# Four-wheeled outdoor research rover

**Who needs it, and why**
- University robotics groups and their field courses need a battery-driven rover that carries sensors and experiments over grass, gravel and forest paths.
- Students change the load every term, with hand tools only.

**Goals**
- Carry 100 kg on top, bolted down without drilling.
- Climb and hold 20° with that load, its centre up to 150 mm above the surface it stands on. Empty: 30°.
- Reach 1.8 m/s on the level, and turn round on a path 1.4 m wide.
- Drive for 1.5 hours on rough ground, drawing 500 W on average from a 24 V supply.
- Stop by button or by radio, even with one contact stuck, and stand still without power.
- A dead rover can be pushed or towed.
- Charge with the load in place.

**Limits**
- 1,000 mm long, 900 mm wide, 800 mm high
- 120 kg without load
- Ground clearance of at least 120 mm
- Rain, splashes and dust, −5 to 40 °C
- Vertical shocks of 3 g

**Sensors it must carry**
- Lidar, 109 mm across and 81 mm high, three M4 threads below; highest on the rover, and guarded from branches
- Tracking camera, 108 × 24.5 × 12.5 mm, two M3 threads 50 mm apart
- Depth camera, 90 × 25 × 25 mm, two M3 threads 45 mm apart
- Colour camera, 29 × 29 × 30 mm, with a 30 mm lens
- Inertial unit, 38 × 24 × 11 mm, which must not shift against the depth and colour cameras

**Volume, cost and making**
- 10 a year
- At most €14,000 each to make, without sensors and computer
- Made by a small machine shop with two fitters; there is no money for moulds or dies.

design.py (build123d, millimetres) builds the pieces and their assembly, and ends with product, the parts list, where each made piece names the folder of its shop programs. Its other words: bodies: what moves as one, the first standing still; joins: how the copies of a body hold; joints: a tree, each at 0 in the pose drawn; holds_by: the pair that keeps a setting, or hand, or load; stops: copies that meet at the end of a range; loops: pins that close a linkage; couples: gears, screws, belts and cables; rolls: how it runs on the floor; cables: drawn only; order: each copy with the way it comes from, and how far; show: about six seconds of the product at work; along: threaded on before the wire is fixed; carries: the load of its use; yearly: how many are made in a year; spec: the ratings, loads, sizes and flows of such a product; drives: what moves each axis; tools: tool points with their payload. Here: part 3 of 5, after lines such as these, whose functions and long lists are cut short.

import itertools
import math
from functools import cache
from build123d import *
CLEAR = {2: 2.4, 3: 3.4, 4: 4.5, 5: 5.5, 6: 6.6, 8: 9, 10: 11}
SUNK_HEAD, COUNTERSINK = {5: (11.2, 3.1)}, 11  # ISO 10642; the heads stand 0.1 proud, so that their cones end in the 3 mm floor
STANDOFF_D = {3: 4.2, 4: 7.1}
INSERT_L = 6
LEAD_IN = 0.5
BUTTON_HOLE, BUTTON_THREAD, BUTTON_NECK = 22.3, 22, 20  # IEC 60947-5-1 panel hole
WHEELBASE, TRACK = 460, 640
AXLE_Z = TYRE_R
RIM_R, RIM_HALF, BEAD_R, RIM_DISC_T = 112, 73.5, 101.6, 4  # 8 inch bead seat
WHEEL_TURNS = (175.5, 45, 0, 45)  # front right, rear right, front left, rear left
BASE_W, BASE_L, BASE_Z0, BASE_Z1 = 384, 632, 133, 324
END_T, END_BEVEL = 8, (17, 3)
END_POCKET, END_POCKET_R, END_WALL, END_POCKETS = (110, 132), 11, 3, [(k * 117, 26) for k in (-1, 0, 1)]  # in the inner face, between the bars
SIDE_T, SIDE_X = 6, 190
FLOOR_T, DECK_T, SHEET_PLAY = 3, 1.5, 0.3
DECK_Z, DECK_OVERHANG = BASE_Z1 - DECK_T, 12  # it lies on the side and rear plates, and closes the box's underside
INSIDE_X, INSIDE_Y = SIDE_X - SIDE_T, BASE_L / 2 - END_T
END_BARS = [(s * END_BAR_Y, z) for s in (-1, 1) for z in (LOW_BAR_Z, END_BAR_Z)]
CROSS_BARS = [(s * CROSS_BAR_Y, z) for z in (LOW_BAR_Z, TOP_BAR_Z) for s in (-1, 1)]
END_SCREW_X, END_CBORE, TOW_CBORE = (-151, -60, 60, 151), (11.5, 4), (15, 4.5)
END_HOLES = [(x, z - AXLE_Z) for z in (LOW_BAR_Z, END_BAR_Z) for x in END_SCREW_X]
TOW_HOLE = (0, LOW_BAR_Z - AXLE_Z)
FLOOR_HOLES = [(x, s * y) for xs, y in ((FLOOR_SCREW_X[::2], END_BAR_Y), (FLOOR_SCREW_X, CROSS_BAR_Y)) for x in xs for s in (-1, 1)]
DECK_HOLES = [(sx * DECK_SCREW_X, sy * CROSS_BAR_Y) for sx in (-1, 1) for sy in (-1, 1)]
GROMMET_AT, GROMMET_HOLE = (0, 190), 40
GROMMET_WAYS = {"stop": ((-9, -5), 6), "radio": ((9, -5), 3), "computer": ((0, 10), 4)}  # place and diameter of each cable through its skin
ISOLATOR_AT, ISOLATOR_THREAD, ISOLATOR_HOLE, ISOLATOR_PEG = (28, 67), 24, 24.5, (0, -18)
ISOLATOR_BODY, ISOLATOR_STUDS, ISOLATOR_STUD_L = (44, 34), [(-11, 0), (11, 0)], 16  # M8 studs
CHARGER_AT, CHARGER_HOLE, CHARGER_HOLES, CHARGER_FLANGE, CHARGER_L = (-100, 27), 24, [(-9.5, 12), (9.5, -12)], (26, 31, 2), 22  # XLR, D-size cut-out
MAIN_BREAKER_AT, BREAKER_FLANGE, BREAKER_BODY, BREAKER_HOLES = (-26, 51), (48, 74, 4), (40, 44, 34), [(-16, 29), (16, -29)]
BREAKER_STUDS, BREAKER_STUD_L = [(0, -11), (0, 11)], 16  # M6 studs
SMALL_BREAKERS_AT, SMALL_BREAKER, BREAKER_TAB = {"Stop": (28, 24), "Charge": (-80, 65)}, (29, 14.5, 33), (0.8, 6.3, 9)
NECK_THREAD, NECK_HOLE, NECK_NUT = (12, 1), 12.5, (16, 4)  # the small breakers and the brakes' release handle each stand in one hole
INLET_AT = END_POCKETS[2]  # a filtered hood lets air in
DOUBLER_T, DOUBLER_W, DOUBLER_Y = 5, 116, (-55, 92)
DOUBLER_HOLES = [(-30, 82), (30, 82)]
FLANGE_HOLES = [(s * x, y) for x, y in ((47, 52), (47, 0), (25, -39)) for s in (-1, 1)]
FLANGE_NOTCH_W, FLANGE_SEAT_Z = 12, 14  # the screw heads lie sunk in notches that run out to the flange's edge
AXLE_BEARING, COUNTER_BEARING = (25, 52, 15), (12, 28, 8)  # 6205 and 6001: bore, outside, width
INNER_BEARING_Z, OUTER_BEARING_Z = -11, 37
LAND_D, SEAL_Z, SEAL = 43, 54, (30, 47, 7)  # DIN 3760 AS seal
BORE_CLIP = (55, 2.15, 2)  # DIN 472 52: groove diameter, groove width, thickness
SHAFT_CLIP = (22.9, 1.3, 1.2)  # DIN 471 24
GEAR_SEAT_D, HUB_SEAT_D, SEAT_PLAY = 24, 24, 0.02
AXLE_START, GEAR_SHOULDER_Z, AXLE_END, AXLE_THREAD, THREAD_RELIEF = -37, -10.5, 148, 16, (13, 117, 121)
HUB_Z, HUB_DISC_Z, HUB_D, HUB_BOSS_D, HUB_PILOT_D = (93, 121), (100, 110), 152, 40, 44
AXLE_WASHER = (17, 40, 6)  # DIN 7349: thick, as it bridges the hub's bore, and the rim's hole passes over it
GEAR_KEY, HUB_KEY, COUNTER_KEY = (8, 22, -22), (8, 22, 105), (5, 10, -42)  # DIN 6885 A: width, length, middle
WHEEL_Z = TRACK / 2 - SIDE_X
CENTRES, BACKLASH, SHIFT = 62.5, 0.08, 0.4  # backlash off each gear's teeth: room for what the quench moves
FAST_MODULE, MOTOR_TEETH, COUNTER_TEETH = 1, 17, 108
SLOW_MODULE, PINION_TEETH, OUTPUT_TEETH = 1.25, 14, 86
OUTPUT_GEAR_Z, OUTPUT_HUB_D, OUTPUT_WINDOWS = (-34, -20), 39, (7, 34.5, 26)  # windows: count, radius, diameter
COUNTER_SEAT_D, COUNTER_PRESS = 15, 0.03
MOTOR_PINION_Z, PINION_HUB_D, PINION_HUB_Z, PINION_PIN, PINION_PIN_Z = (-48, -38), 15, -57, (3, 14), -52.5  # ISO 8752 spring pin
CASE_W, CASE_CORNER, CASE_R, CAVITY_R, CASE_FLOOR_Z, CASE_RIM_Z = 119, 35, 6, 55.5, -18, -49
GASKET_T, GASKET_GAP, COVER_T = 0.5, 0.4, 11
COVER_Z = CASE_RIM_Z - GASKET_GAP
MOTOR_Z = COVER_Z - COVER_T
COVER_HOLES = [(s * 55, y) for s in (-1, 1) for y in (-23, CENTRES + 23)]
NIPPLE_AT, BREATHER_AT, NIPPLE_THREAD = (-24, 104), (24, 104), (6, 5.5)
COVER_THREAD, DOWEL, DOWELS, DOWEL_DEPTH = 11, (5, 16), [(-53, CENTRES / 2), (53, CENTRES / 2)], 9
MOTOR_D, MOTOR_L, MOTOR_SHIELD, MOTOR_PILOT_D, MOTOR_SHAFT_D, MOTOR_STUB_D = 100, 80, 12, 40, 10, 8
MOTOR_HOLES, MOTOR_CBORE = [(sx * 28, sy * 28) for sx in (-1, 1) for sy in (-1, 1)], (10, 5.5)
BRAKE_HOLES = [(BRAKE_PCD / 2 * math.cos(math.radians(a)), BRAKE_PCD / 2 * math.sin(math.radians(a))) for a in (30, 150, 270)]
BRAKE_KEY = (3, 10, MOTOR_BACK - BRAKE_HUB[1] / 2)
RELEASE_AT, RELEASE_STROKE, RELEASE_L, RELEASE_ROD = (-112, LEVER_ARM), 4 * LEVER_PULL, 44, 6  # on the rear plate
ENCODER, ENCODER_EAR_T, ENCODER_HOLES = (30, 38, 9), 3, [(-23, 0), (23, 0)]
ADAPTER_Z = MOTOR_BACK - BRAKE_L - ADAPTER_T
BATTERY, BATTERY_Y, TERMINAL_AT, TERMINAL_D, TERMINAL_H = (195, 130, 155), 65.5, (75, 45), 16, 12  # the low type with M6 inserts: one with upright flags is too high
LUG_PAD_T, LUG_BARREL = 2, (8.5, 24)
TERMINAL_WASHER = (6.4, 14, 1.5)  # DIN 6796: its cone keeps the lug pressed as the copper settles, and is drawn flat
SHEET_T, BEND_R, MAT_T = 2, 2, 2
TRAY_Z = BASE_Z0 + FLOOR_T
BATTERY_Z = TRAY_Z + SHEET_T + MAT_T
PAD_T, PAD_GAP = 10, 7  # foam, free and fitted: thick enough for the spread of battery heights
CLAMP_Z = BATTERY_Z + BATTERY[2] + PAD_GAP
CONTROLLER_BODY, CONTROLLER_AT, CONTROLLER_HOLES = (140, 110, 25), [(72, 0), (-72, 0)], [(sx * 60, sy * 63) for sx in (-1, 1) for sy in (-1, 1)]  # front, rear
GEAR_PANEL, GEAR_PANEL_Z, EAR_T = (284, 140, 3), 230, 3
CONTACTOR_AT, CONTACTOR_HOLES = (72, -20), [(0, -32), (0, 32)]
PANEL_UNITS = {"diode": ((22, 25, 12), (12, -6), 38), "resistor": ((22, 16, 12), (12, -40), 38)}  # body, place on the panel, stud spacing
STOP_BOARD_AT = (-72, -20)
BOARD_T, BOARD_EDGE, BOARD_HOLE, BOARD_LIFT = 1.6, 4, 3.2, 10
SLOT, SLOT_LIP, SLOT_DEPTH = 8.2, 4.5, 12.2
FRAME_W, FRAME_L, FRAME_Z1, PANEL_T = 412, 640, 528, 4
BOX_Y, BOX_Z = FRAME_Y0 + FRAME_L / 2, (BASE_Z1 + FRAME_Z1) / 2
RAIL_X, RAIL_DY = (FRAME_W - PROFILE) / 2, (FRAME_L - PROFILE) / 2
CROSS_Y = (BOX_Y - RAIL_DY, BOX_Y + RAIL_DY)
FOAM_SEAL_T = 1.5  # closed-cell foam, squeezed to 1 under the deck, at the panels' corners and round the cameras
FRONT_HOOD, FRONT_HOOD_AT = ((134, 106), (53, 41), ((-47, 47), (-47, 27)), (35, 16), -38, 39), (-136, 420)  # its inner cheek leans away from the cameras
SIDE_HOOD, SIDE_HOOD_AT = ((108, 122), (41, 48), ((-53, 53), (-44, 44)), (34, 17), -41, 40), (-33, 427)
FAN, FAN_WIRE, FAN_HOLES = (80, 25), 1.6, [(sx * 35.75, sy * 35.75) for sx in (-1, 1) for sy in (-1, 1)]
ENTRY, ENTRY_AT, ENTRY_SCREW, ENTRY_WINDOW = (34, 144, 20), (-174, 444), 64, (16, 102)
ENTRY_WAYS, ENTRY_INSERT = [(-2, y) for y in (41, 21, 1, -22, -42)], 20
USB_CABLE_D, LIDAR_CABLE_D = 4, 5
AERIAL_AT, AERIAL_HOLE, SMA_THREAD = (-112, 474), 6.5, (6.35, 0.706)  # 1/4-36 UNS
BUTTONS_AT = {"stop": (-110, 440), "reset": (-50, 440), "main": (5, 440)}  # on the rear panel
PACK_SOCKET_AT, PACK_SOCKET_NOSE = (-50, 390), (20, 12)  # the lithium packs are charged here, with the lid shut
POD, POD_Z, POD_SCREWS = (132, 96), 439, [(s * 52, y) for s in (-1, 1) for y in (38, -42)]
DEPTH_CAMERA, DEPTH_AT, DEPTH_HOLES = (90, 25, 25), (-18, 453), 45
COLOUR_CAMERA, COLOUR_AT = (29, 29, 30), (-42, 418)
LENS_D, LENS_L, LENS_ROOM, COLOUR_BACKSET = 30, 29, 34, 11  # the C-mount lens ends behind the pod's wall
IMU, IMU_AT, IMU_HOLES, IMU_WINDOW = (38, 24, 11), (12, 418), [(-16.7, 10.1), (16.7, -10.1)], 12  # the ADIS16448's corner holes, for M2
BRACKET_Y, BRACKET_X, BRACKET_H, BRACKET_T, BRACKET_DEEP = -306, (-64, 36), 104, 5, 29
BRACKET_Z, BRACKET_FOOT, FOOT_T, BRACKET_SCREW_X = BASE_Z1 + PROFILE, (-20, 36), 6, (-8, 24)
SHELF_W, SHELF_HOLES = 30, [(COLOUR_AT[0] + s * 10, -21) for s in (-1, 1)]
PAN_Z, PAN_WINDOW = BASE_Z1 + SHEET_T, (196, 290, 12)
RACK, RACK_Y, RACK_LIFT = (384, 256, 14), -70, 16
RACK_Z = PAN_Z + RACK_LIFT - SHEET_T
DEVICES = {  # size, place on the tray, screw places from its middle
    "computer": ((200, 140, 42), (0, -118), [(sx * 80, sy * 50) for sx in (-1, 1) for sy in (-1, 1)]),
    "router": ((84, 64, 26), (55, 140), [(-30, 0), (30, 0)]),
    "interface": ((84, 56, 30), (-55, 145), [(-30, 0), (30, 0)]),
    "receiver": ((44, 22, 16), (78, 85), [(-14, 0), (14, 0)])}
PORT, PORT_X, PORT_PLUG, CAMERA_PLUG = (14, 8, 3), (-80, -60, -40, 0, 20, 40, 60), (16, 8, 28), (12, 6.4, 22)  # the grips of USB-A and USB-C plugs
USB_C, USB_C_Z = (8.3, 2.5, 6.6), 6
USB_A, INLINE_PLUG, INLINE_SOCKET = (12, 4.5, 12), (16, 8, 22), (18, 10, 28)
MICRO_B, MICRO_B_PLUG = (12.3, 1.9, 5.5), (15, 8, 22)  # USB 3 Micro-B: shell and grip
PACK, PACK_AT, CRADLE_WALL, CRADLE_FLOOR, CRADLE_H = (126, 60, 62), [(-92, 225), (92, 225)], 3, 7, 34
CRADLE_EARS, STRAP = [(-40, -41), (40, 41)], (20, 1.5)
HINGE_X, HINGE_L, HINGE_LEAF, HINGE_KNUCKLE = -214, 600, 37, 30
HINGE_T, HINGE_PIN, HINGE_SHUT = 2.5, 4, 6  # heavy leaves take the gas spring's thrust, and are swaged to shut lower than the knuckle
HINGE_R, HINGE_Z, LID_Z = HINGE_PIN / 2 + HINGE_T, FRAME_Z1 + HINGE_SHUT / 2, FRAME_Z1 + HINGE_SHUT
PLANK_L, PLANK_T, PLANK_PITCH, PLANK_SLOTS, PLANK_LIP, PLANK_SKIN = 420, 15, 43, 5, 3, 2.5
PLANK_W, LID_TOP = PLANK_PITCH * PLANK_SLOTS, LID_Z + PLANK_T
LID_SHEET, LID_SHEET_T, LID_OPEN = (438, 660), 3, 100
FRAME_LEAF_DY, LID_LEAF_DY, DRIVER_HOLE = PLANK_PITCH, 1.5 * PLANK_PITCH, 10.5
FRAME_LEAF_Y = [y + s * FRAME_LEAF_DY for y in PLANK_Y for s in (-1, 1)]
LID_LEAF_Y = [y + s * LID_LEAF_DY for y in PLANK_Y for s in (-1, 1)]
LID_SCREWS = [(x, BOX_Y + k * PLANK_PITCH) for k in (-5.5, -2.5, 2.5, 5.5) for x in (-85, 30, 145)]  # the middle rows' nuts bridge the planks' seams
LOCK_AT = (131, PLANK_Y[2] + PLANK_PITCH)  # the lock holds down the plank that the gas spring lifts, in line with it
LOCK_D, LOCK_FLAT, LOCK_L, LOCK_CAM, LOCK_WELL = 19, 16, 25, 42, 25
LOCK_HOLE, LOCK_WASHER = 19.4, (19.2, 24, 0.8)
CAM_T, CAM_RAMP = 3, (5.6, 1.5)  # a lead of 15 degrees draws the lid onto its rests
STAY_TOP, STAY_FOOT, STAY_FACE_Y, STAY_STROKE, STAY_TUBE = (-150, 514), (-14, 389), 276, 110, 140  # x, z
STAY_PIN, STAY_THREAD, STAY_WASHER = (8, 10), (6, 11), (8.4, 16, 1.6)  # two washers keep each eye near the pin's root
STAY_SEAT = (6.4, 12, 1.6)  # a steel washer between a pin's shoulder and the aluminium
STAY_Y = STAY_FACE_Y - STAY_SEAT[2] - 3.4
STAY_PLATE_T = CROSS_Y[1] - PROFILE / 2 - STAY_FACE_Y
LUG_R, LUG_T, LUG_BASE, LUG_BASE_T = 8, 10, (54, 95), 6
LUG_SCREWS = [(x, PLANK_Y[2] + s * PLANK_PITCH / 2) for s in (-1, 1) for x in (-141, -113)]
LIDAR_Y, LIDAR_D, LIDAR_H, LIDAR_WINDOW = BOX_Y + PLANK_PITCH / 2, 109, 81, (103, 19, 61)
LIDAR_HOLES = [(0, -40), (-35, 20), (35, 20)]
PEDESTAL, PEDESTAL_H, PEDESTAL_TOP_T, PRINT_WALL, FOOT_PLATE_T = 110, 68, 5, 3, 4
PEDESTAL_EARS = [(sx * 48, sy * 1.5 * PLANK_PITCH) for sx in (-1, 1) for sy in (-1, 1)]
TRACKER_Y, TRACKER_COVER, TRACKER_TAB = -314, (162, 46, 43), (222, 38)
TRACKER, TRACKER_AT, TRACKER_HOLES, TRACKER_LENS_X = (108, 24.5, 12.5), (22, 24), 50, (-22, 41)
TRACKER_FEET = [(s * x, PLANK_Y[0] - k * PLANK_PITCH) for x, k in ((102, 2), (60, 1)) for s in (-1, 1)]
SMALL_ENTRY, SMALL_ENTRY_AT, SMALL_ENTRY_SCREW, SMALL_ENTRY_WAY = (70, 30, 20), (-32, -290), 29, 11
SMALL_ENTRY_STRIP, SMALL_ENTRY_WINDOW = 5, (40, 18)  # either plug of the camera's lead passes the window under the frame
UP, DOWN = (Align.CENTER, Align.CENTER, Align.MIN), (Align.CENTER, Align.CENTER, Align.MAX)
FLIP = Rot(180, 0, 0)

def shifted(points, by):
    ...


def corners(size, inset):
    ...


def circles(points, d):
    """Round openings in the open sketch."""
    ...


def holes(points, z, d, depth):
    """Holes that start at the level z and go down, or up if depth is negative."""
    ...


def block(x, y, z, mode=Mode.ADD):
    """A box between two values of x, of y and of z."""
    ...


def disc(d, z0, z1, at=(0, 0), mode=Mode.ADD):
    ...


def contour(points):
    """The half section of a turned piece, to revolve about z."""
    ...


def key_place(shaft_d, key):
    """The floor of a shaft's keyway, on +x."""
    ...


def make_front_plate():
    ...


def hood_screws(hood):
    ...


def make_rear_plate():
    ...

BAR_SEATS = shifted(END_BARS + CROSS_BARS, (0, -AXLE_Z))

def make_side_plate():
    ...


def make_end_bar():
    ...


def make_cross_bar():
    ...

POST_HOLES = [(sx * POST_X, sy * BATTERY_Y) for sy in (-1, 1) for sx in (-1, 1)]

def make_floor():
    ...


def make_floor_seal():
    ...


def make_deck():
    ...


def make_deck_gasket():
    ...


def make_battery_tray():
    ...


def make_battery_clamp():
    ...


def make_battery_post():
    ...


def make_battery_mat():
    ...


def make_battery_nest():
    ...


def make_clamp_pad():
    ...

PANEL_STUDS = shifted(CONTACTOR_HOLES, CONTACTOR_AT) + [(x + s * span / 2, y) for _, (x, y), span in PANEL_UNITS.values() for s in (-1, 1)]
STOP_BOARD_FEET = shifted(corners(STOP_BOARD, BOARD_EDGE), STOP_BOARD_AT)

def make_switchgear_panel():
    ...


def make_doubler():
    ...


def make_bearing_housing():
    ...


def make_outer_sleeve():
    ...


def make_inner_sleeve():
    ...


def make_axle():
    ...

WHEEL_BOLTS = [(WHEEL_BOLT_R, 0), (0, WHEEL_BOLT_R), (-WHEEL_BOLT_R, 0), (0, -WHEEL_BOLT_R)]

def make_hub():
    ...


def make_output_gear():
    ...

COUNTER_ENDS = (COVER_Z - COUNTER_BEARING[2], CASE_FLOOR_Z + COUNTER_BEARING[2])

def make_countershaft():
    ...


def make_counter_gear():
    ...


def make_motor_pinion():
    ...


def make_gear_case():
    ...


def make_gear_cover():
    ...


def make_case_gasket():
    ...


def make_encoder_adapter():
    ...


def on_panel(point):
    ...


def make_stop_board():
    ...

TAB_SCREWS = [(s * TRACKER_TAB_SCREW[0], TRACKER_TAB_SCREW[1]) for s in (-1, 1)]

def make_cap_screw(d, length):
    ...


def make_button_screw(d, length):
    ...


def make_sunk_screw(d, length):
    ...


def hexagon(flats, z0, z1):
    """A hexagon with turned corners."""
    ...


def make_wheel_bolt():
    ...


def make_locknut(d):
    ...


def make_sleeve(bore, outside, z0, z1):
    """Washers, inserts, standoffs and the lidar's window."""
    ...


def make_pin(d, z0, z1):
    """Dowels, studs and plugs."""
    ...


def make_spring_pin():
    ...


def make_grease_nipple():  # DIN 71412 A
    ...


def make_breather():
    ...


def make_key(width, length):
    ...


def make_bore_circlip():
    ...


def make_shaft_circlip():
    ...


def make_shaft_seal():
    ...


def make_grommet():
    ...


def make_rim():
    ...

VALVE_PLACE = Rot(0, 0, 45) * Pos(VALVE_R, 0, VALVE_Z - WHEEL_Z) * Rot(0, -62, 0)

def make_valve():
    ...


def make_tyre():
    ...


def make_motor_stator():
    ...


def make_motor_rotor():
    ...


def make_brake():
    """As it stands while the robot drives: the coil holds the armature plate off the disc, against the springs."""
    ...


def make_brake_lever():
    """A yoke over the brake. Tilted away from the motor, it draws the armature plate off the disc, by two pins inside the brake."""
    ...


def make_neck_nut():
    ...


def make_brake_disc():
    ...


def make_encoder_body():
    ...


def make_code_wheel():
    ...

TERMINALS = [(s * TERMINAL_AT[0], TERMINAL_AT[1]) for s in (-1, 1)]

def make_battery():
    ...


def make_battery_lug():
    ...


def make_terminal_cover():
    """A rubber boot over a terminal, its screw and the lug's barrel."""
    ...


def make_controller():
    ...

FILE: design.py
def make_contactor():
    with BuildPart() as contactor:
        with BuildSketch():
            RectangleRounded(30, 76, 8)
            circles(CONTACTOR_HOLES, CLEAR[4])
        extrude(amount=EAR_T)
        disc(50, 0, 44)
        block((0, 31), (-21, 21), (22, 44))  # the two main terminals
    return contactor.part


def make_panel_unit(name):
    """A power diode or resistor, with an ear at each end."""
    body, _, span = PANEL_UNITS[name]
    with BuildPart() as unit:
        with BuildSketch():
            RectangleRounded(span + 12, body[1], 5)
            circles([(-span / 2, 0), (span / 2, 0)], CLEAR[4])
        extrude(amount=EAR_T)
        Box(*body, align=UP)
        chamfer(unit.edges().group_by(Axis.Z)[-1], 2)
    return unit.part


ISOLATOR_NECK, ISOLATOR_BACK = 12, -END_WALL - ISOLATOR_BODY[1]


def make_isolator_body():
    with BuildPart() as body:
        revolve(contour([(0, ISOLATOR_BACK), (ISOLATOR_BODY[0] / 2, ISOLATOR_BACK, 2), (ISOLATOR_BODY[0] / 2, -END_WALL, LEAD_IN), (ISOLATOR_THREAD / 2, -END_WALL),
                         (ISOLATOR_THREAD / 2, ISOLATOR_NECK, 1), (7, ISOLATOR_NECK), (7, 0), (0, 0)]), Axis.Z)
        disc(4, -END_WALL, -0.5, ISOLATOR_PEG)  # keeps the body from turning with the key
        for at in ISOLATOR_STUDS:
            disc(8, ISOLATOR_BACK - ISOLATOR_STUD_L, ISOLATOR_BACK, at)
            add(Pos(at) * hexagon(13, ISOLATOR_BACK - 6.5, ISOLATOR_BACK))
    return body.part


def make_isolator_key():
    with BuildPart() as key:
        disc(14, 0, ISOLATOR_NECK + 6)
        with BuildSketch(Plane.XY.offset(ISOLATOR_NECK + 3)):
            SlotOverall(50, 9, rotation=90)
        extrude(amount=18)
    return key.part


def make_isolator_nut():
    with BuildPart() as nut:
        add(hexagon(32, 0, 6))
        Hole(ISOLATOR_THREAD / 2)
    return nut.part


def make_main_breaker():
    """The lever in its well swings out when it trips."""
    (*flange, thick), (*body, deep) = BREAKER_FLANGE, BREAKER_BODY
    with BuildPart() as breaker:
        with BuildSketch():
            RectangleRounded(*flange, 5)
            circles(BREAKER_HOLES, CLEAR[4])
        extrude(amount=thick)
        with BuildSketch(Plane.XY.offset(-deep)):
            RectangleRounded(*body, 3)
        extrude(amount=deep + thick + 6)
        with BuildSketch(Plane.XY.offset(thick)):
            RectangleRounded(body[0] - 5, body[1] - 5, 2)
            with Locations((0, -6)):
                SlotOverall(body[0] - 10, 6, mode=Mode.SUBTRACT)
            circles([(0, 9)], 9)
        extrude(amount=6, mode=Mode.SUBTRACT)
        for at in BREAKER_STUDS:
            disc(6, -deep - BREAKER_STUD_L, -deep, at)
            add(Pos(at) * hexagon(10, -deep - 5, -deep))
    return breaker.part


SMALL_BREAKER_BACK = -END_WALL - SMALL_BREAKER[2]
BREAKER_TABS = [(-9, 0), (9, 0)]


def make_small_breaker():
    with BuildPart() as breaker:
        with BuildSketch(Plane.XY.offset(SMALL_BREAKER_BACK)):
            RectangleRounded(*SMALL_BREAKER[:2], 1.5)
        extrude(amount=SMALL_BREAKER[2])
        disc(NECK_THREAD[0], -END_WALL, NECK_NUT[1])
        disc(6.5, NECK_NUT[1], 10)  # the reset button
        with Locations(*[(x, y, SMALL_BREAKER_BACK) for x, y in BREAKER_TABS]):
            Box(*BREAKER_TAB, align=DOWN)
    return breaker.part

def make_breaker_boot():
    """The breaker's nut, under a soft dome through which its button is pressed."""
    with BuildPart() as boot:
        add(make_neck_nut())
        revolve(contour([(5, NECK_NUT[1]), (7, NECK_NUT[1]), (5.5, 15, 1.5), (0, 15), (0, 14), (4, 14)]), Axis.Z)
    return boot.part


def make_charge_socket():
    width, high, thick = CHARGER_FLANGE
    with BuildPart() as socket:
        with BuildSketch():
            RectangleRounded(width, high, 3.5)
            circles(CHARGER_HOLES, CLEAR[3])
        extrude(amount=thick)
        disc(CHARGER_HOLE - 0.4, -CHARGER_L, 0)
        with BuildSketch(Plane.XY.offset(thick)):  # the plug's shell enters round three sunk contacts
            Circle(9.6)
            circles([(0, 0)], 15.6)
            with Locations((-4, 0), (4, 0), (0, -4)):
                Circle(1.3)
        extrude(amount=-16, mode=Mode.SUBTRACT)
    return socket.part


def make_charge_cap():
    face = CHARGER_FLANGE[2]
    with BuildPart() as cap:
        revolve(contour([(0, face), (8, face), (8, face - 6), (9.6, face - 6, LEAD_IN), (9.6, face), (11, face), (11, face + 3, 1), (0, face + 3)]), Axis.Z)
    return cap.part


def make_pack_socket():
    (nose_d, nose_l), r = PACK_SOCKET_NOSE, BUTTON_THREAD / 2
    with BuildPart() as socket:
        revolve(contour([(0, -BUTTON_NECK), (r, -BUTTON_NECK, 1), (r, 0), (14, 0), (14, 3, LEAD_IN), (nose_d / 2, 3), (nose_d / 2, nose_l, LEAD_IN), (0, nose_l)]), Axis.Z)
        holes(corners((8, 8), 1), nose_l, 2, nose_l)  # four sunk contacts
    return socket.part


def make_pack_socket_cap():
    r, length = PACK_SOCKET_NOSE[0] / 2, PACK_SOCKET_NOSE[1]
    with BuildPart() as cap:
        revolve(contour([(0, length), (r, length), (r, 4), (r + 2.5, 4), (r + 2.5, length + 2.5, 1), (0, length + 2.5)]), Axis.Z)
    return cap.part


def make_switch_barrel():  # the box's two buttons and its switch share one 22 mm body
    with BuildPart() as barrel:
        revolve(contour([(0, -BUTTON_NECK), (BUTTON_THREAD / 2, -BUTTON_NECK, 1), (BUTTON_THREAD / 2, 0), (14.75, 0), (14.75, 11, 1), (9, 11), (9, 5), (0, 5)]), Axis.Z)
    return barrel.part


def make_switch_nut():
    with BuildPart() as nut:
        with BuildSketch():
            Circle(14.5)
            with PolarLocations(14.5, 8):
                Circle(1, mode=Mode.SUBTRACT)
            circles([(0, 0)], BUTTON_THREAD)
        extrude(amount=5)
    return nut.part


CONTACTS_DEEP = 46


def make_contact_block():
    with BuildPart() as contacts:
        with BuildSketch(Plane.XY.offset(5 - BUTTON_NECK)):
            RectangleRounded(36, 32, 3)
        extrude(amount=BUTTON_NECK - 5 - CONTACTS_DEEP)
        disc(BUTTON_THREAD + 0.05, -BUTTON_NECK, 0, mode=Mode.SUBTRACT)
        holes([(-10, 0), (10, 0)], -CONTACTS_DEEP, 7, -3)
    return contacts.part


def make_stop_head():
    with BuildPart() as head:
        disc(40, 20, 39)
        fillet(head.edges().group_by(Axis.Z)[-1], 9)
        disc(18, 5, 20)
    return head.part


def make_button_cap():
    with BuildPart() as cap:
        disc(18, 5, 12)
        fillet(cap.edges().group_by(Axis.Z)[-1], 1)
    return cap.part


def make_switch_knob():
    with BuildPart() as knob:
        disc(18, 5, 14)
        with BuildSketch(Plane.XY.offset(12)):
            SlotOverall(34, 8, rotation=90)
        extrude(amount=14)
    return knob.part


def make_pack():
    with BuildPart() as pack:
        Box(*PACK, align=UP)
        fillet(pack.edges().filter_by(Axis.X), 3)
    return pack.part


def make_strap():
    width, thick = STRAP
    high = CRADLE_FLOOR - 3 + PACK[2]
    with BuildPart() as strap:
        with BuildSketch(Plane.YZ):
            with Locations((0, 3 + high / 2)):
                RectangleRounded(PACK[1] + 2 * thick, high + 2 * thick, 2)
                Rectangle(PACK[1], high, mode=Mode.SUBTRACT)
        extrude(amount=width / 2, both=True)
    return strap.part


def make_device(name):
    """A boxed unit with tapped holes below and a row of sockets in its +y face."""
    (length, width, high), _, screws = DEVICES[name]
    with BuildPart() as device:
        with BuildSketch():
            RectangleRounded(length, width, 4)
        extrude(amount=high)
        chamfer(device.edges().group_by(Axis.Z)[-1], 1.5)
        holes(screws, 0, 4, -7)
        with Locations((0, width / 2, high / 2)):
            with GridLocations(20, 0, length // 22, 1):
                Box(PORT[0], 2 * PORT[2], PORT[1], mode=Mode.SUBTRACT)
    return device.part


@cache
def make_moulded_plug(shell, grip):
    """Its shell points to -z, and its cable leaves toward +z."""
    with BuildPart() as plug:
        with BuildSketch():
            RectangleRounded(*grip[:2], 2)
        extrude(amount=grip[2])
        chamfer(plug.edges().group_by(Axis.Z)[-1], 1)
        Box(*shell, align=DOWN)
    return plug.part


def make_inline_socket():
    """The plug enters from +z."""
    with BuildPart() as socket:
        with BuildSketch():
            RectangleRounded(*INLINE_SOCKET[:2], 3)
        extrude(amount=-INLINE_SOCKET[2])
        chamfer(socket.edges().group_by(Axis.Z)[0], 2)
        Box(*USB_A, align=DOWN, mode=Mode.SUBTRACT)
    return socket.part


def make_fan_frame():
    side, deep = FAN
    with BuildPart() as frame:
        with BuildSketch(Plane.XY, Plane.XY.offset(deep - 4)):
            RectangleRounded(side, side, 3.5)
        extrude(amount=4)
        disc(side - 0.4, 0, deep)
        disc(side - 3.6, 0, deep, mode=Mode.SUBTRACT)
        disc(35, 0, 3)
        with PolarLocations(28, 4):
            Box(22, 4, 3, align=UP)
        for at in FAN_HOLES:
            disc(8, 0, deep, at)
        holes(FAN_HOLES, deep, 4.3, deep)
    return frame.part


def make_fan_guard():
    with BuildPart() as guard:
        with BuildSketch():
            for d in (77, 61, 45, 29):
                Circle(d / 2)
                Circle(d / 2 - FAN_WIRE, mode=Mode.SUBTRACT)
            for turn in (-45, 45):
                Rectangle(2 * math.hypot(*FAN_HOLES[0]), FAN_WIRE, rotation=turn)
            with Locations(*FAN_HOLES):
                Circle(4)
            circles(FAN_HOLES, CLEAR[4])
        extrude(amount=-FAN_WIRE)
    return guard.part


def make_fan_rotor():
    with BuildPart() as rotor:
        with PolarLocations(26, 7):
            with Locations(Location((0, 0, 14), (35, 0, 0))):
                Box(26, 26, 1.2)
        disc(74, 3.4, 24.5, mode=Mode.INTERSECT)
        disc(35, 3.4, 24.5)
    return rotor.part


# ---- Bought: cable entries
def make_entry_frame():
    width, high, deep = ENTRY
    with BuildPart() as frame:
        Box(*ENTRY, align=UP)
        chamfer(frame.edges().filter_by(Axis.Z), 1)
        with Locations(*ENTRY_WAYS):
            Box(ENTRY_INSERT, ENTRY_INSERT, deep, align=UP, mode=Mode.SUBTRACT)
        holes([(0, -ENTRY_SCREW), (0, ENTRY_SCREW)], deep, CLEAR[5], deep)
        holes([(0, -ENTRY_SCREW), (0, ENTRY_SCREW)], deep, 9.5, 4)
        for s in (-1, 1):
            block((8, 8.4), (s * 52, s * high / 2), (deep - 0.4, deep), Mode.SUBTRACT)  # the seam of the cover strip
        with Locations(*ENTRY_STRIP_SCREWS):
            Cylinder(2, 8.8, align=DOWN, mode=Mode.SUBTRACT)
    return frame.part


ENTRY_STRIP_SCREWS = [Location((ENTRY[0] / 2, y, ENTRY[2] / 2), (0, 90, 0)) for y in (57, -10.5, -57)]


@cache
def make_entry_insert(bore):
    """A split rubber insert as the cover strip has squeezed it onto its cable; a blank one keeps its skin."""
    with BuildPart() as insert:
        Box(ENTRY_INSERT, ENTRY_INSERT, ENTRY[2], align=UP)
        chamfer(insert.edges().group_by(Axis.Z)[-1], 0.8)
        holes([(0, 0)], ENTRY[2], bore or 4, ENTRY[2] if bore else 2)
    return insert.part


SMALL_STRIP_SCREWS = [Location((x, -SMALL_ENTRY[1] / 2, 13), (90, 0, 0)) for x in (-21, 21)]


def make_small_entry():
    with BuildPart() as frame:
        Box(*SMALL_ENTRY, align=UP)
        chamfer(frame.edges().filter_by(Axis.Z), 1)
        for d, depth in ((CLEAR[3], SMALL_ENTRY[2]), (6.5, 6)):
            holes([(-SMALL_ENTRY_SCREW, 0), (SMALL_ENTRY_SCREW, 0)], SMALL_ENTRY[2], d, depth)
        holes([(SMALL_ENTRY_WAY, 0)], SMALL_ENTRY[2], USB_CABLE_D, SMALL_ENTRY[2])
        with BuildSketch(Plane.XZ.offset(SMALL_ENTRY[1] / 2 - SMALL_ENTRY_STRIP)):  # the seam of the cover strip
            for less, mode in ((0, Mode.ADD), (0.4, Mode.SUBTRACT)):
                Rectangle(SMALL_ENTRY[0] - 2 * less, SMALL_ENTRY[2] - less, align=(Align.CENTER, Align.MIN), mode=mode)
        extrude(amount=0.4, mode=Mode.SUBTRACT)
        with Locations(*SMALL_STRIP_SCREWS):
            Cylinder(2, 10, align=DOWN, mode=Mode.SUBTRACT)
    return frame.part


def make_aerial_socket():
    with BuildPart() as sma:
        add(hexagon(9, 0, 3))
        disc(SMA_THREAD[0], -11, 12)
        add(hexagon(8, 12, 20))
    return sma.part


def make_aerial_nut():
    with BuildPart() as nut:
        add(hexagon(10, 0, 3))
        Hole(SMA_THREAD[0] / 2)
    return nut.part


# ---- Bought: sensors
def make_lidar_base():
    with BuildPart() as base:
        revolve(contour([(0, 0), (LIDAR_D / 2, 0, 1), (LIDAR_D / 2, LIDAR_WINDOW[1], 1.5), (10.05, LIDAR_WINDOW[1]), (10.05, 6), (0, 6)]), Axis.Z)
        with Locations(Location((-LIDAR_D / 2 - 6, 0, 9), (0, 90, 0))):
            Cylinder(5.5, 10, align=UP)
        holes(LIDAR_HOLES, 0, 4, -8)
    return base.part


def make_lidar_cap():
    with BuildPart() as cap:
        revolve(contour([(0, LIDAR_H), (LIDAR_D / 2, LIDAR_H, 4), (LIDAR_D / 2, LIDAR_WINDOW[2], 1.5), (48, LIDAR_WINDOW[2]), (48, LIDAR_H - 4), (0, LIDAR_H - 4)]), Axis.Z)
    return cap.part


def make_lidar_rotor():
    with BuildPart() as rotor:
        disc(90, LIDAR_WINDOW[1] + 0.3, LIDAR_H - 10)
        block((-50, 50), (-50, -34), (LIDAR_WINDOW[1] + 3, LIDAR_H - 14), Mode.SUBTRACT)
        with Locations(*[Location((x, -34, 42), (90, 0, 0)) for x in (-14, 14)]):
            Cylinder(12, 8)  # sending and receiving lenses
        disc(20, 6.2, LIDAR_WINDOW[1] + 1)
    return rotor.part


def make_plug(d, length):
    with BuildPart() as plug:
        revolve(contour([(0, 0), (4, 0), (d / 2 - 1, 12), (d / 2 - 1, length / 2), (d / 2, length / 2, LEAD_IN), (d / 2, length - 8, LEAD_IN), (4, length), (0, length)]), Axis.Z)
    return plug.part


def camera_bar(size, radius, screws):
    """A bar-shaped camera with its back on z = 0 and two M3 holes in it."""
    with BuildSketch() as outline:
        RectangleRounded(*size[:2], radius)
    extrude(outline.sketch, amount=size[2] - 0.5)
    holes([(-screws / 2, 0), (screws / 2, 0)], 0, 3, -4)


def camera_glass(size, x, z, lenses):
    with BuildSketch(Plane.XY.offset(z - 0.5)) as outline:
        with Locations((x, 0)):
            SlotOverall(*size)
    extrude(outline.sketch, amount=0.5)
    for lens_x, d in lenses:
        holes([(lens_x, 0)], z, d, 0.3)
        disc(d / 2, z - 0.3, z, (lens_x, 0))


TRACKER_SOCKET = Location(Plane((-TRACKER[0] / 2, 0, TRACKER[2] / 2), (0, 1, 0), (-1, 0, 0)))


def make_tracking_camera():
    with BuildPart() as camera:
        camera_bar(TRACKER, 3, TRACKER_HOLES)
        with Locations(TRACKER_SOCKET):
            Box(*MICRO_B, align=DOWN, mode=Mode.SUBTRACT)
    return camera.part


def make_tracker_glass():
    with BuildPart() as glass:
        camera_glass((79, 16), sum(TRACKER_LENS_X) / 2, TRACKER[2], [(x, 12) for x in TRACKER_LENS_X])
    return glass.part


DEPTH_SOCKET = Location(Plane((DEPTH_CAMERA[0] / 2, 0, USB_C_Z), (0, 1, 0), (1, 0, 0)))


def make_depth_camera():
    with BuildPart() as camera:
        camera_bar(DEPTH_CAMERA, 12.4, DEPTH_HOLES)
        with Locations(DEPTH_SOCKET):
            Box(*USB_C, align=DOWN, mode=Mode.SUBTRACT)
    return camera.part


def make_depth_glass():
    with BuildPart() as glass:
        camera_glass((86, 21), 0, DEPTH_CAMERA[2], [(-32.5, 7), (-17.5, 8), (11, 12), (32.5, 8)])
    return glass.part


def make_colour_camera():
    width, high, deep = COLOUR_CAMERA
    with BuildPart() as camera:
        Box(width, high, deep, align=DOWN)
        revolve(contour([(0, 0), (LENS_D / 2, 0), (LENS_D / 2, LENS_L, LEAD_IN), (11, LENS_L), (6, LENS_L - 3), (4, LENS_L - 2), (0, LENS_L - 1.5)]), Axis.Z)  # C-mount lens
        with Locations(*[Location((x - COLOUR_AT[0], -high / 2, z + COLOUR_BACKSET), (-90, 0, 0)) for x, z in SHELF_HOLES]):
            Cylinder(1.5, 4.5, align=UP, mode=Mode.SUBTRACT)
    return camera.part


def make_imu():
    with BuildPart() as imu:
        Box(*IMU, align=UP)
        chamfer(imu.edges().filter_by(Axis.Z), 1.5)
        holes(IMU_HOLES, IMU[2], CLEAR[2], IMU[2])
    return imu.part


# ---- Bought: lid fittings
def hinge_leaf(side, first, screws, driver):
    """One leaf, shut: the pin runs along y and the leaves reach toward +x."""
    back = HINGE_SHUT / 2
    block((0, HINGE_LEAF), (-HINGE_L / 2, HINGE_L / 2), (side * back, side * (back - HINGE_T)))
    with Locations(Rot(90, 0, 0)):
        Cylinder(HINGE_R, HINGE_L)
    with Locations(*[(0, (k + 0.5) * HINGE_KNUCKLE - HINGE_L / 2) for k in range(first, HINGE_L // HINGE_KNUCKLE, 2)]):
        Box(2 * HINGE_R + 2.6, HINGE_KNUCKLE + 0.3, 2 * HINGE_R, mode=Mode.SUBTRACT)
    for ys, d in ((screws, CLEAR[5]), (driver, DRIVER_HOLE)):
        holes([(-RAIL_X - HINGE_X, y - BOX_Y) for y in ys], back, d, HINGE_SHUT)


def make_frame_leaf():
    with BuildPart() as leaf:
        hinge_leaf(-1, 1, FRAME_LEAF_Y, LID_LEAF_Y)
        with Locations(Rot(90, 0, 0)):
            Cylinder(HINGE_PIN / 2, HINGE_L)
    return leaf.part


def make_lid_leaf():
    with BuildPart() as leaf:
        hinge_leaf(1, 0, LID_LEAF_Y, FRAME_LEAF_Y)
        with Locations(Rot(90, 0, 0)):
            Cylinder(HINGE_PIN / 2 + 0.03, HINGE_L, mode=Mode.SUBTRACT)
    return leaf.part


def make_lock_barrel():
    with BuildPart() as barrel:
        disc(LOCK_D, -LOCK_L, 0)
        Box(LOCK_D, LOCK_FLAT, 2 * LOCK_L, mode=Mode.INTERSECT)
        disc(23, 0, 2.5)
        chamfer(barrel.edges().group_by(Axis.Z)[-1], 1)
        Hole(6.55)
    return barrel.part


def make_lock_plug():
    with BuildPart() as plug:
        disc(13, -LOCK_L - 0.2, 2.5)
        block((-1.15, 1.15), (-3.9, 3.9), (-14, 2.5), Mode.SUBTRACT)
        with BuildSketch(Plane.XY.offset(-LOCK_L - 0.2 - CAM_T)):
            with Locations((LOCK_CAM / 2 - 4, 0)):
                SlotOverall(LOCK_CAM + 8, 16)
        extrude(amount=CAM_T - CAM_RAMP[1])
        sections = []
        for z, inset in ((-CAM_RAMP[1], 0), (0, CAM_RAMP[0])):
            with BuildSketch(Plane.XY.offset(z - LOCK_L - 0.2)) as section:
                with Locations((LOCK_CAM / 2 - 4, 0)):
                    SlotCenterToCenter(LOCK_CAM - 8, 16 - 2 * inset)
            sections.append(section.sketch)
        loft(sections, ruled=True)
        disc(13, -LOCK_L - 0.2 - CAM_T, -LOCK_L)
    return plug.part


def make_lock_nut():
    with BuildPart() as nut:
        add(hexagon(22, 0, 3))
        Hole(LOCK_D / 2)
    return nut.part


def stay_length(angle):
    a, (x, z) = math.radians(angle), (STAY_TOP[0] - HINGE_X, STAY_TOP[1] - HINGE_Z)
    return math.dist((HINGE_X + x * math.cos(a) - z * math.sin(a), HINGE_Z + x * math.sin(a) + z * math.cos(a)), STAY_FOOT)


STAY_SHUT, STAY_OUT, STAY_NECK = stay_length(0), stay_length(LID_OPEN) - stay_length(0), 16


def along_x(d, x0, x1, mode=Mode.ADD):
    with Locations(Location(((x0 + x1) / 2, 0, 0), (0, 90, 0))):
        Cylinder(d / 2, x1 - x0, mode=mode)


def stay_eye(x, way):
    disc(15, -3, 3, (x, 0))
    block((x, x + way * (STAY_NECK + 1)), (-4.5, 4.5), (-3, 3))
    disc(STAY_PIN[0] + 0.1, -3, 3, (x, 0), Mode.SUBTRACT)


def make_stay_tube():
    end = STAY_NECK + STAY_TUBE
    with BuildPart() as tube:
        along_x(15, STAY_NECK, end)
        stay_eye(0, 1)
        along_x(12.1, STAY_NECK + 4, end - 16, Mode.SUBTRACT)
        along_x(6.1, end - 16, end, Mode.SUBTRACT)
    return tube.part


def make_stay_rod():
    piston = STAY_NECK + STAY_TUBE - 16 - STAY_OUT
    with BuildPart() as rod:
        along_x(6, piston, STAY_SHUT - STAY_NECK)
        along_x(12, piston - 6, piston)
        stay_eye(STAY_SHUT, -1)
    return rod.part


def make_stay_lock():
    """A sleeve on the rod's end. With the lid open it springs aside, and props the end of the tube until it is pressed back in line."""
    mouth, cap = STAY_NECK + STAY_TUBE - STAY_OUT + 1, STAY_SHUT - STAY_NECK - 1
    with BuildPart() as sleeve:
        along_x(19, mouth, cap)
        along_x(17, mouth, cap - 3, Mode.SUBTRACT)
        along_x(6, cap - 3, cap, Mode.SUBTRACT)
    return sleeve.part


# ---- Screws: standard, thread, length
CAP, BUTTON, SUNK = "ISO4762", "ISO7380", "ISO10642"
SCREWS = {
    "Housing screw": (CAP, 6, 30), "Doubler screw": (BUTTON, 6, 20), "Cover screw": (CAP, 5, 20), "Motor screw": (CAP, 5, 12),
    "Brake screw": (CAP, 4, 45), "Encoder screw": (CAP, 3, 6), "Bar screw": (BUTTON, 6, 16), "End plate screw": (BUTTON, 6, 16), "Upper end screw": (BUTTON, 6, 16),
    "Tow point screw": (BUTTON, 8, 16), "Floor screw": (SUNK, 5, 12), "Post screw": (SUNK, 5, 16), "Clamp screw": (BUTTON, 5, 12),
    "Terminal screw": (BUTTON, 6, 12), "Charge socket screw": (BUTTON, 3, 8), "Breaker screw": (BUTTON, 4, 16), "Rest screw": (SUNK, 5, 16),
    "Controller screw": (BUTTON, 5, 8), "Stop board screw": (CAP, 3, 6), "Deck screw": (BUTTON, 6, 12),
    "Cross rail screw": (BUTTON, 8, 20), "Upright screw": (BUTTON, 8, 20), "Side panel screw": (CAP, 6, 14), "Corner screw": (CAP, 8, 16),
    "End panel screw": (CAP, 6, 14), "Hood screw": (CAP, 4, 20), "Fan screw": (CAP, 4, 35), "Pod screw": (CAP, 3, 10), "Entry screw": (CAP, 5, 30),
    "Entry strip screw": (BUTTON, 4, 8), "Bracket screw": (CAP, 6, 16), "Depth camera screw": (CAP, 3, 8), "Colour camera screw": (CAP, 3, 8),
    "IMU screw": (CAP, 2, 16), "Box floor screw": (BUTTON, 6, 12), "Box bolt": (BUTTON, 6, 16), "Tray screw": (BUTTON, 4, 10),
    "Device screw": (BUTTON, 4, 8), "Board screw": (CAP, 3, 6), "Stay plate screw": (CAP, 6, 22), "Frame leaf screw": (BUTTON, 5, 12),
    "Lid leaf screw": (BUTTON, 5, 10), "Lid screw": (BUTTON, 5, 12), "Lug screw": (BUTTON, 5, 20), "Pedestal screw": (CAP, 5, 12),
    "Lidar screw": (CAP, 4, 12), "Tracker foot screw": (CAP, 5, 12), "Gusset screw": (CAP, 5, 16), "Tracker screw": (CAP, 3, 35),
    "Tab screw": (CAP, 4, 8), "Small entry screw": (CAP, 3, 20), "Small strip screw": (BUTTON, 4, 8)}


def screw(name):
    kind, d, length = SCREWS[name]
    return {CAP: make_cap_screw, BUTTON: make_button_screw, SUNK: make_sunk_screw}[kind](d, length)


def make_washer(size):
    return make_sleeve(*size[:2], 0, size[2])


def make_insert(d):
    return make_sleeve(d, d + 1, -INSERT_L, 0)


def make_standoff(d, length):
    return make_sleeve(d, STANDOFF_D[d], 0, length)


def make_bearing_ring(bearing, outer):
    bore, outside, width = bearing
    race = bore / 2 + 0.16 * (outside - bore)
    seat, race = (outside / 2, race + 0.3) if outer else (bore / 2, race)
    with BuildPart() as ring:
        revolve(contour([(seat, 0, 0.3), (race, 0), (race, width), (seat, width, 0.3)]), Axis.Z)
    return ring.part


# ---- Places
def facing(origin, x, y):
    """A place whose z points the level way (x, y), and whose y points up."""
    return Location(Plane(origin, (-y, x, 0), (x, y, 0)))


def spots(points, z=0, turn=Location()):
    return [Pos(x, y, z) * turn for x, y in points]


def levels(*heights):
    return [Pos(0, 0, z) for z in heights]


def placed(piece, *frames):
    """A copy at each place of the last list, within each place of the lists before it."""
    return [math.prod(chain, start=Location()) * piece for chain in itertools.product(*(f if isinstance(f, list) else [f] for f in frames))]


def on_flank(s, point, out=0):
    """A place on the outside of the right (-1) or left (+1) side panel."""
    return facing((s * (FRAME_W / 2 + PANEL_T + out), *point), s, 0)


def between(a, b):
    """A place at a whose z points to b, and whose x lies along the robot's flanks."""
    way = Vector(b) - Vector(a)
    return Location(Plane(a, way.cross(Vector(1, 0, 0)), way))


BOTH, QUARTER, HALF = (-1, 1), Rot(0, 0, 90), Rot(0, 0, 180)
SIDES = [facing((s * INSIDE_X, 0, AXLE_Z), s, 0) for s in BOTH]
ENDS = [facing((0, s * INSIDE_Y, AXLE_Z), 0, s) for s in BOTH]
AXLES = [(sx * SIDE_X, sy * WHEELBASE / 2, AXLE_Z) for sx in BOTH for sy in BOTH]
DRIVES = [facing(at, at[0] / SIDE_X, 0) for at in AXLES]
WHEELS = [drive * Rot(0, 0, turn) for drive, turn in zip(DRIVES, WHEEL_TURNS)]
COUNTER_TURNS = [(180 / PINION_TEETH - 90 - (turn - 90) * OUTPUT_TEETH / PINION_TEETH) % (360 / PINION_TEETH) for turn in WHEEL_TURNS]  # a gap faces each tooth
ROTOR_TURNS = [(180 / MOTOR_TEETH + 90 - (turn + 90) * COUNTER_TEETH / MOTOR_TEETH) % (360 / MOTOR_TEETH) for turn in COUNTER_TURNS]
COUNTERS = [drive * Pos(0, CENTRES) * Rot(0, 0, turn) for drive, turn in zip(DRIVES, COUNTER_TURNS)]
ROTORS = [drive * Rot(0, 0, turn) for drive, turn in zip(DRIVES, ROTOR_TURNS)]
AXLE_BEARINGS, COUNTER_BEARINGS = levels(INNER_BEARING_Z, OUTER_BEARING_Z), levels(COUNTER_ENDS[0], CASE_FLOOR_Z)
SUNK_Z = BASE_Z0 + FLOOR_T - SUNK_HEAD[5][1]
BATTERIES = [turn * Pos(0, BATTERY_Y, BATTERY_Z) for turn in (HALF, Location())]
LUGS = [BATTERIES[k // 2] * at * turn for k, (at, turn) in enumerate(zip(2 * spots(TERMINALS, BATTERY[2] + TERMINAL_H), (HALF, HALF, Location(), Location())))]
SWITCHGEAR, CONTROLLER = (facing((s * INSIDE_X, 0, GEAR_PANEL_Z), -s, 0) for s in BOTH)
CONTROLLERS = [CONTROLLER * at for at in spots(CONTROLLER_AT)]
ON_PANEL = {name: SWITCHGEAR * Pos(*at, GEAR_PANEL[2]) for name, (_, at, _) in PANEL_UNITS.items()}
ISOLATOR, CHARGER, BASE_HOOD, MAIN_BREAKER, RELEASE, *SMALL_BREAKERS = (
    ENDS[1] * at for at in spots([ISOLATOR_AT, CHARGER_AT, INLET_AT, MAIN_BREAKER_AT, RELEASE_AT, *SMALL_BREAKERS_AT.values()], END_T))

FRONT, REAR = END_PANELS = [facing((0, BOX_Y + s * FRAME_L / 2, BOX_Z), 0, s) for s in BOTH]
HOODS = [on_flank(-1, SIDE_HOOD_AT), on_flank(1, SIDE_HOOD_AT), FRONT * Pos(*on_panel(FRONT_HOOD_AT), PANEL_T), BASE_HOOD]
HOOD_SCREWS = [at * p for at, hood in zip(HOODS, (SIDE_HOOD, SIDE_HOOD, FRONT_HOOD, SIDE_HOOD)) for p in spots(hood_screws(hood))]
HOOD_NUTS = [at * Pos(0, 0, -(PANEL_T, PANEL_T, PANEL_T, END_WALL)[k // 4]) * FLIP for k, at in enumerate(HOOD_SCREWS)]
CORNER_SEALS = spots([(s * (FRAME_W + PANEL_T) / 2, 0) for s in BOTH], -FOAM_SEAL_T)
FAN_PLACE = HOODS[2] * Pos(0, 0, -PANEL_T - FAN[1])
POD_PLACE = FRONT * Pos(*on_panel((0, POD_Z)), PANEL_T)
BOX_SWITCHES = [REAR * Pos(*on_panel(at), PANEL_T) for at in BUTTONS_AT.values()]
PACK_SOCKET = REAR * Pos(*on_panel(PACK_SOCKET_AT), PANEL_T)
ENTRIES = [on_flank(-1, ENTRY_AT), on_flank(1, ENTRY_AT) * HALF]
ENTRY_INSERTS = [entry * at for entry in ENTRIES for at in spots(ENTRY_WAYS)]
ENTRY_LOW, ENTRY_HIGH = (ENTRY_AT[0], ENTRY_AT[1] - ENTRY_SCREW), (ENTRY_AT[0], ENTRY_AT[1] + ENTRY_SCREW)
UNDER_LIP = -PANEL_T - SLOT_LIP
BRACKET = facing((0, BRACKET_Y, BRACKET_Z), 0, -1)
BRACKET_SCREWS = [(x, CROSS_Y[0]) for x in BRACKET_SCREW_X]
TRAY, ON_TRAY = Pos(0, RACK_Y, RACK_Z), Pos(0, RACK_Y, RACK_Z + SHEET_T)
COMPUTER = ON_TRAY * Pos(DEVICES["computer"][1])
PORTS = {x: COMPUTER * facing((x, DEVICES["computer"][0][1] / 2, DEVICES["computer"][0][2] / 2), 0, 1) for x in PORT_X}
CRADLES = spots(PACK_AT, PAN_Z)

STAY_PLATE = facing((STAY_FOOT[0], STAY_FACE_Y + STAY_PLATE_T, STAY_FOOT[1]), 0, -1)
STAY_ENDS = [(x, STAY_Y, z) for x, z in (STAY_TOP, STAY_FOOT)]
STAY_WAY = (Vector(STAY_ENDS[1]) - Vector(STAY_ENDS[0])).normalized()
STAY = Location(Plane(STAY_ENDS[0], STAY_WAY, (0, -1, 0)))
STAY_PINS = [facing((x, STAY_FACE_Y - STAY_SEAT[2], z), 0, -1) for x, _, z in STAY_ENDS]
HINGE, LOCK = Pos(HINGE_X, BOX_Y, HINGE_Z), Pos(*LOCK_AT, LID_Z + PLANK_SKIN + LOCK_WASHER[2])
LID_SCREW_PLACES = spots(LID_SCREWS, LID_Z - LID_SHEET_T, FLIP) + spots(LUG_SCREWS, LID_Z - LID_SHEET_T - LUG_BASE_T, FLIP)
FRAME_LEAF_SCREWS, LID_LEAF_SCREWS = ([(-RAIL_X, y) for y in ys] for ys in (FRAME_LEAF_Y, LID_LEAF_Y))
PEDESTAL_SCREWS = shifted(PEDESTAL_EARS, (0, LIDAR_Y))
PLANK_NUTS = sorted(spots(LID_LEAF_SCREWS + LID_SCREWS + LUG_SCREWS, LID_Z + PLANK_LIP, FLIP) + spots(PEDESTAL_SCREWS + TRACKER_FEET, LID_TOP - PLANK_LIP), key=lambda at: at.position.Y)
LIDAR, TRACKER_MOUNT = Pos(0, LIDAR_Y, LID_TOP + PEDESTAL_H), Pos(0, TRACKER_Y, LID_TOP)
TRACKER_PLACE = TRACKER_MOUNT * facing((TRACKER_AT[0], PRINT_WALL + TRACKER[2], TRACKER_AT[1]), 0, -1)
TAB_PLACES = [TRACKER_MOUNT * facing((x, TRACKER_COVER[1], z), 0, -1) for x, z in TAB_SCREWS]
SMALL_ENTRY_PLACE = Pos(*SMALL_ENTRY_AT, LID_TOP + TRACKER_COVER[2])
SMALL_ENTRY_HOLES = [(-SMALL_ENTRY_SCREW, 0), (SMALL_ENTRY_SCREW, 0)]

LIDAR_PLUG = ((-196, -24, 557), (-214, 18, 557))  # from end to end
USB_JOINT = between((-234, -91, 511), (-227, -68, 524))
USB_PLUG = [(USB_JOINT * at).position for at in levels(INLINE_PLUG[2], -INLINE_SOCKET[2])]
STOP_PLUG, RADIO_PLUG, DRIVE_PLUG = (  # they part the box's three leads when it is lifted off
    [(GROMMET_AT[0] + x, GROMMET_AT[1] + y, BASE_Z1 + 16 + z) for z in (0, INLINE_SOCKET[2] + INLINE_PLUG[2])] for (x, y), _ in GROMMET_WAYS.values())
DRIVE_JOINT = Pos(DRIVE_PLUG[0]) * Pos(0, 0, INLINE_SOCKET[2])

if __name__ == "__main__":
    assembly = Compound(children=[
        *placed(make_side_plate(), SIDES),  # Side plate
        ENDS[0] * make_front_plate(),  # Front plate-1
        ENDS[1] * make_rear_plate(),  # Rear plate-1
        *placed(make_end_bar(), [Pos(0, y, z) for y, z in END_BARS]),  # End bar
        *placed(make_cross_bar(), [Pos(0, y, z) for y, z in CROSS_BARS]),  # Cross bar

        Pos(0, 0, BASE_Z0) * make_floor(),  # Floor-1
        Pos(0, 0, BASE_Z0) * make_floor_seal(),  # Floor seal-1
        Pos(0, 0, DECK_Z) * make_deck(),  # Deck-1
        Pos(0, 0, DECK_Z - FOAM_SEAL_T) * make_deck_gasket(),  # Deck gasket-1
        Pos(*GROMMET_AT, BASE_Z1) * make_grommet(),  # Grommet-1
        *placed(screw("Bar screw"), SIDES, spots(BAR_SEATS, SIDE_T)),  # Bar screw, thread lock
        *placed(screw("End plate screw"), ENDS, spots(END_HOLES[:4], END_T - END_CBORE[1])),  # End plate screw, thread lock
        *placed(screw("Upper end screw"), ENDS, spots(END_HOLES[4:], END_T - END_CBORE[1])),  # Upper end screw, thread lock
        *placed(screw("Tow point screw"), ENDS, Pos(*TOW_HOLE, END_T - TOW_CBORE[1])),  # Tow point screw, thread lock
        *placed(screw("Floor screw"), spots(FLOOR_HOLES, SUNK_Z, FLIP)),  # Floor screw, thread lock
        *placed(screw("Deck screw"), spots(DECK_HOLES, BASE_Z1)),  # Deck screw, thread lock

        *placed(make_doubler(), DRIVES),  # Doubler
        *placed(make_bearing_housing(), DRIVES),  # Bearing housing
        *placed(make_bearing_ring(AXLE_BEARING, outer=True), DRIVES, AXLE_BEARINGS),  # Axle bearing outer ring
        *placed(make_bearing_ring(AXLE_BEARING, outer=False), DRIVES, AXLE_BEARINGS),  # Axle bearing inner ring
        *placed(make_outer_sleeve(), DRIVES),  # Outer sleeve
        *placed(make_inner_sleeve(), DRIVES),  # Inner sleeve
        *placed(make_bore_circlip(), DRIVES, levels(INNER_BEARING_Z - BORE_CLIP[2])),  # Bore circlip
        *placed(make_shaft_seal(), DRIVES, Pos(0, 0, SEAL_Z + SEAL[2]) * FLIP),  # Shaft seal
        *placed(make_axle(), WHEELS),  # Axle
        *placed(make_output_gear(), WHEELS),  # Output gear
        *placed(make_key(*GEAR_KEY[:2]), WHEELS, Location(key_place(GEAR_SEAT_D, GEAR_KEY))),  # Gear key
        *placed(make_shaft_circlip(), WHEELS, levels(OUTPUT_GEAR_Z[0] - SHAFT_CLIP[2])),  # Shaft circlip
        *placed(make_countershaft(), COUNTERS),  # Countershaft
        *placed(make_counter_gear(), COUNTERS),  # Counter gear
        *placed(make_key(*COUNTER_KEY[:2]), COUNTERS, Location(key_place(COUNTER_SEAT_D, COUNTER_KEY))),  # Counter key
        *placed(make_bearing_ring(COUNTER_BEARING, outer=True), COUNTERS, COUNTER_BEARINGS),  # Counter bearing outer ring
        *placed(make_bearing_ring(COUNTER_BEARING, outer=False), COUNTERS, COUNTER_BEARINGS),  # Counter bearing inner ring
        *placed(make_gear_case(), DRIVES),  # Gear case
        *placed(make_case_gasket(), DRIVES, levels(CASE_RIM_Z - GASKET_T)),  # Case gasket
        *placed(make_gear_cover(), DRIVES),  # Gear cover
        *placed(make_grease_nipple(), DRIVES, spots([NIPPLE_AT], MOTOR_Z, FLIP)),  # Grease nipple
        *placed(make_breather(), DRIVES, spots([BREATHER_AT], MOTOR_Z, FLIP)),  # Breather
        *placed(make_pin(DOWEL[0], 0, DOWEL[1]), DRIVES, spots(DOWELS, CASE_RIM_Z + DOWEL_DEPTH - DOWEL[1])),  # Dowel
        *placed(make_motor_stator(), DRIVES),  # Motor stator
        *placed(make_motor_rotor(), ROTORS),  # Motor rotor
        *placed(make_motor_pinion(), ROTORS),  # Motor pinion
        *placed(make_spring_pin(), ROTORS, Location((0, 0, PINION_PIN_Z), (0, 90, 0))),  # Pinion pin
        *placed(make_key(*BRAKE_KEY[:2]), ROTORS, Location(key_place(MOTOR_SHAFT_D, BRAKE_KEY))),  # Brake key
        *placed(make_brake(), DRIVES),  # Brake
        *placed(make_brake_lever(), DRIVES),  # Brake lever
        *placed(make_brake_disc(), ROTORS),  # Brake disc
        *placed(make_encoder_adapter(), DRIVES, levels(ADAPTER_Z)),  # Encoder adapter
        *placed(make_encoder_body(), DRIVES),  # Encoder
        *placed(make_code_wheel(), ROTORS),  # Code wheel
        *placed(screw("Housing screw"), DRIVES, spots(FLANGE_HOLES, FLANGE_SEAT_Z)),  # Housing screw, thread lock
        *placed(screw("Doubler screw"), DRIVES, spots(DOUBLER_HOLES, DOUBLER_T)),  # Doubler screw, thread lock
        *placed(screw("Cover screw"), DRIVES, spots(COVER_HOLES, MOTOR_Z, FLIP)),  # Cover screw, thread lock
        *placed(screw("Motor screw"), DRIVES, spots(MOTOR_HOLES, COVER_Z - MOTOR_CBORE[1])),  # Motor screw, thread lock
        *placed(screw("Brake screw"), DRIVES, spots(BRAKE_HOLES, ADAPTER_Z, FLIP)),  # Brake screw, thread lock
        *placed(screw("Encoder screw"), DRIVES, spots(ENCODER_HOLES, ADAPTER_Z - ENCODER_EAR_T, FLIP)),  # Encoder screw, nylon patch
        *placed(make_hub(), WHEELS),  # Hub
        *placed(make_key(*HUB_KEY[:2]), WHEELS, Location(key_place(HUB_SEAT_D, HUB_KEY))),  # Hub key
        *placed(make_washer(AXLE_WASHER), WHEELS, levels(HUB_Z[1])),  # Axle washer
        *placed(make_locknut(AXLE_THREAD), WHEELS, levels(HUB_Z[1] + AXLE_WASHER[2])),  # Axle nut
        *placed(make_rim(), WHEELS, levels(WHEEL_Z)),  # Rim
        *placed(make_tyre(), WHEELS, levels(WHEEL_Z)),  # Tyre
        *placed(make_valve(), WHEELS, levels(WHEEL_Z), VALVE_PLACE),  # Tyre valve
        *placed(make_wheel_bolt(), WHEELS, spots(WHEEL_BOLTS, HUB_DISC_Z[1] + RIM_DISC_T)),  # Wheel bolt, thread lock

        Pos(0, 0, TRAY_Z) * QUARTER * make_battery_tray(),  # Battery tray-1
        Pos(0, 0, TRAY_Z + SHEET_T) * make_battery_mat(),  # Battery mat-1
        Pos(0, 0, BATTERY_Z) * make_battery_nest(),  # Battery nest-1
        *placed(make_battery(), BATTERIES),  # Battery
        *placed(make_battery_lug(), LUGS),  # Battery lug
        *placed(make_washer(TERMINAL_WASHER), LUGS, levels(LUG_PAD_T)),  # Terminal washer
        *placed(screw("Terminal screw"), LUGS, levels(LUG_PAD_T + TERMINAL_WASHER[2])),  # Terminal screw
        *placed(make_terminal_cover(), LUGS),  # Terminal cover
        *placed(make_battery_post(), spots(POST_HOLES, TRAY_Z + SHEET_T)),  # Battery post
        *placed(make_battery_clamp(), [Pos(0, s * BATTERY_Y, CLAMP_Z) for s in BOTH], QUARTER),  # Battery clamp
        *placed(make_clamp_pad(), [Pos(0, s * BATTERY_Y, CLAMP_Z - PAD_T) for s in BOTH]),  # Clamp pad
        *placed(screw("Post screw"), spots(POST_HOLES, SUNK_Z, FLIP)),  # Post screw, thread lock
        *placed(screw("Clamp screw"), spots(POST_HOLES, CLAMP_Z + SHEET_T)),  # Clamp screw, thread lock
        *placed(make_controller(), CONTROLLERS),  # Motor controller
        SWITCHGEAR * make_switchgear_panel(),  # Switchgear panel-1
        SWITCHGEAR * Pos(*CONTACTOR_AT, GEAR_PANEL[2]) * make_contactor(),  # Contactor-1
        ON_PANEL["diode"] * make_panel_unit("diode"),  # Return diode-1
        ON_PANEL["resistor"] * make_panel_unit("resistor"),  # Precharge resistor-1
        SWITCHGEAR * Pos(*STOP_BOARD_AT, BOARD_LIFT) * make_stop_board(),  # Stop board-1
        *placed(make_standoff(3, BOARD_LIFT), SWITCHGEAR, spots(STOP_BOARD_FEET)),  # Stop board standoff
        *placed(screw("Stop board screw"), SWITCHGEAR, spots(STOP_BOARD_FEET, BOARD_LIFT + BOARD_T)),  # Stop board screw, nylon patch
        *placed(make_pin(4, 0, 12), SWITCHGEAR, spots(PANEL_STUDS)),  # Switchgear stud
        *placed(make_locknut(4), SWITCHGEAR, spots(PANEL_STUDS, GEAR_PANEL[2] + EAR_T)),  # Switchgear nut
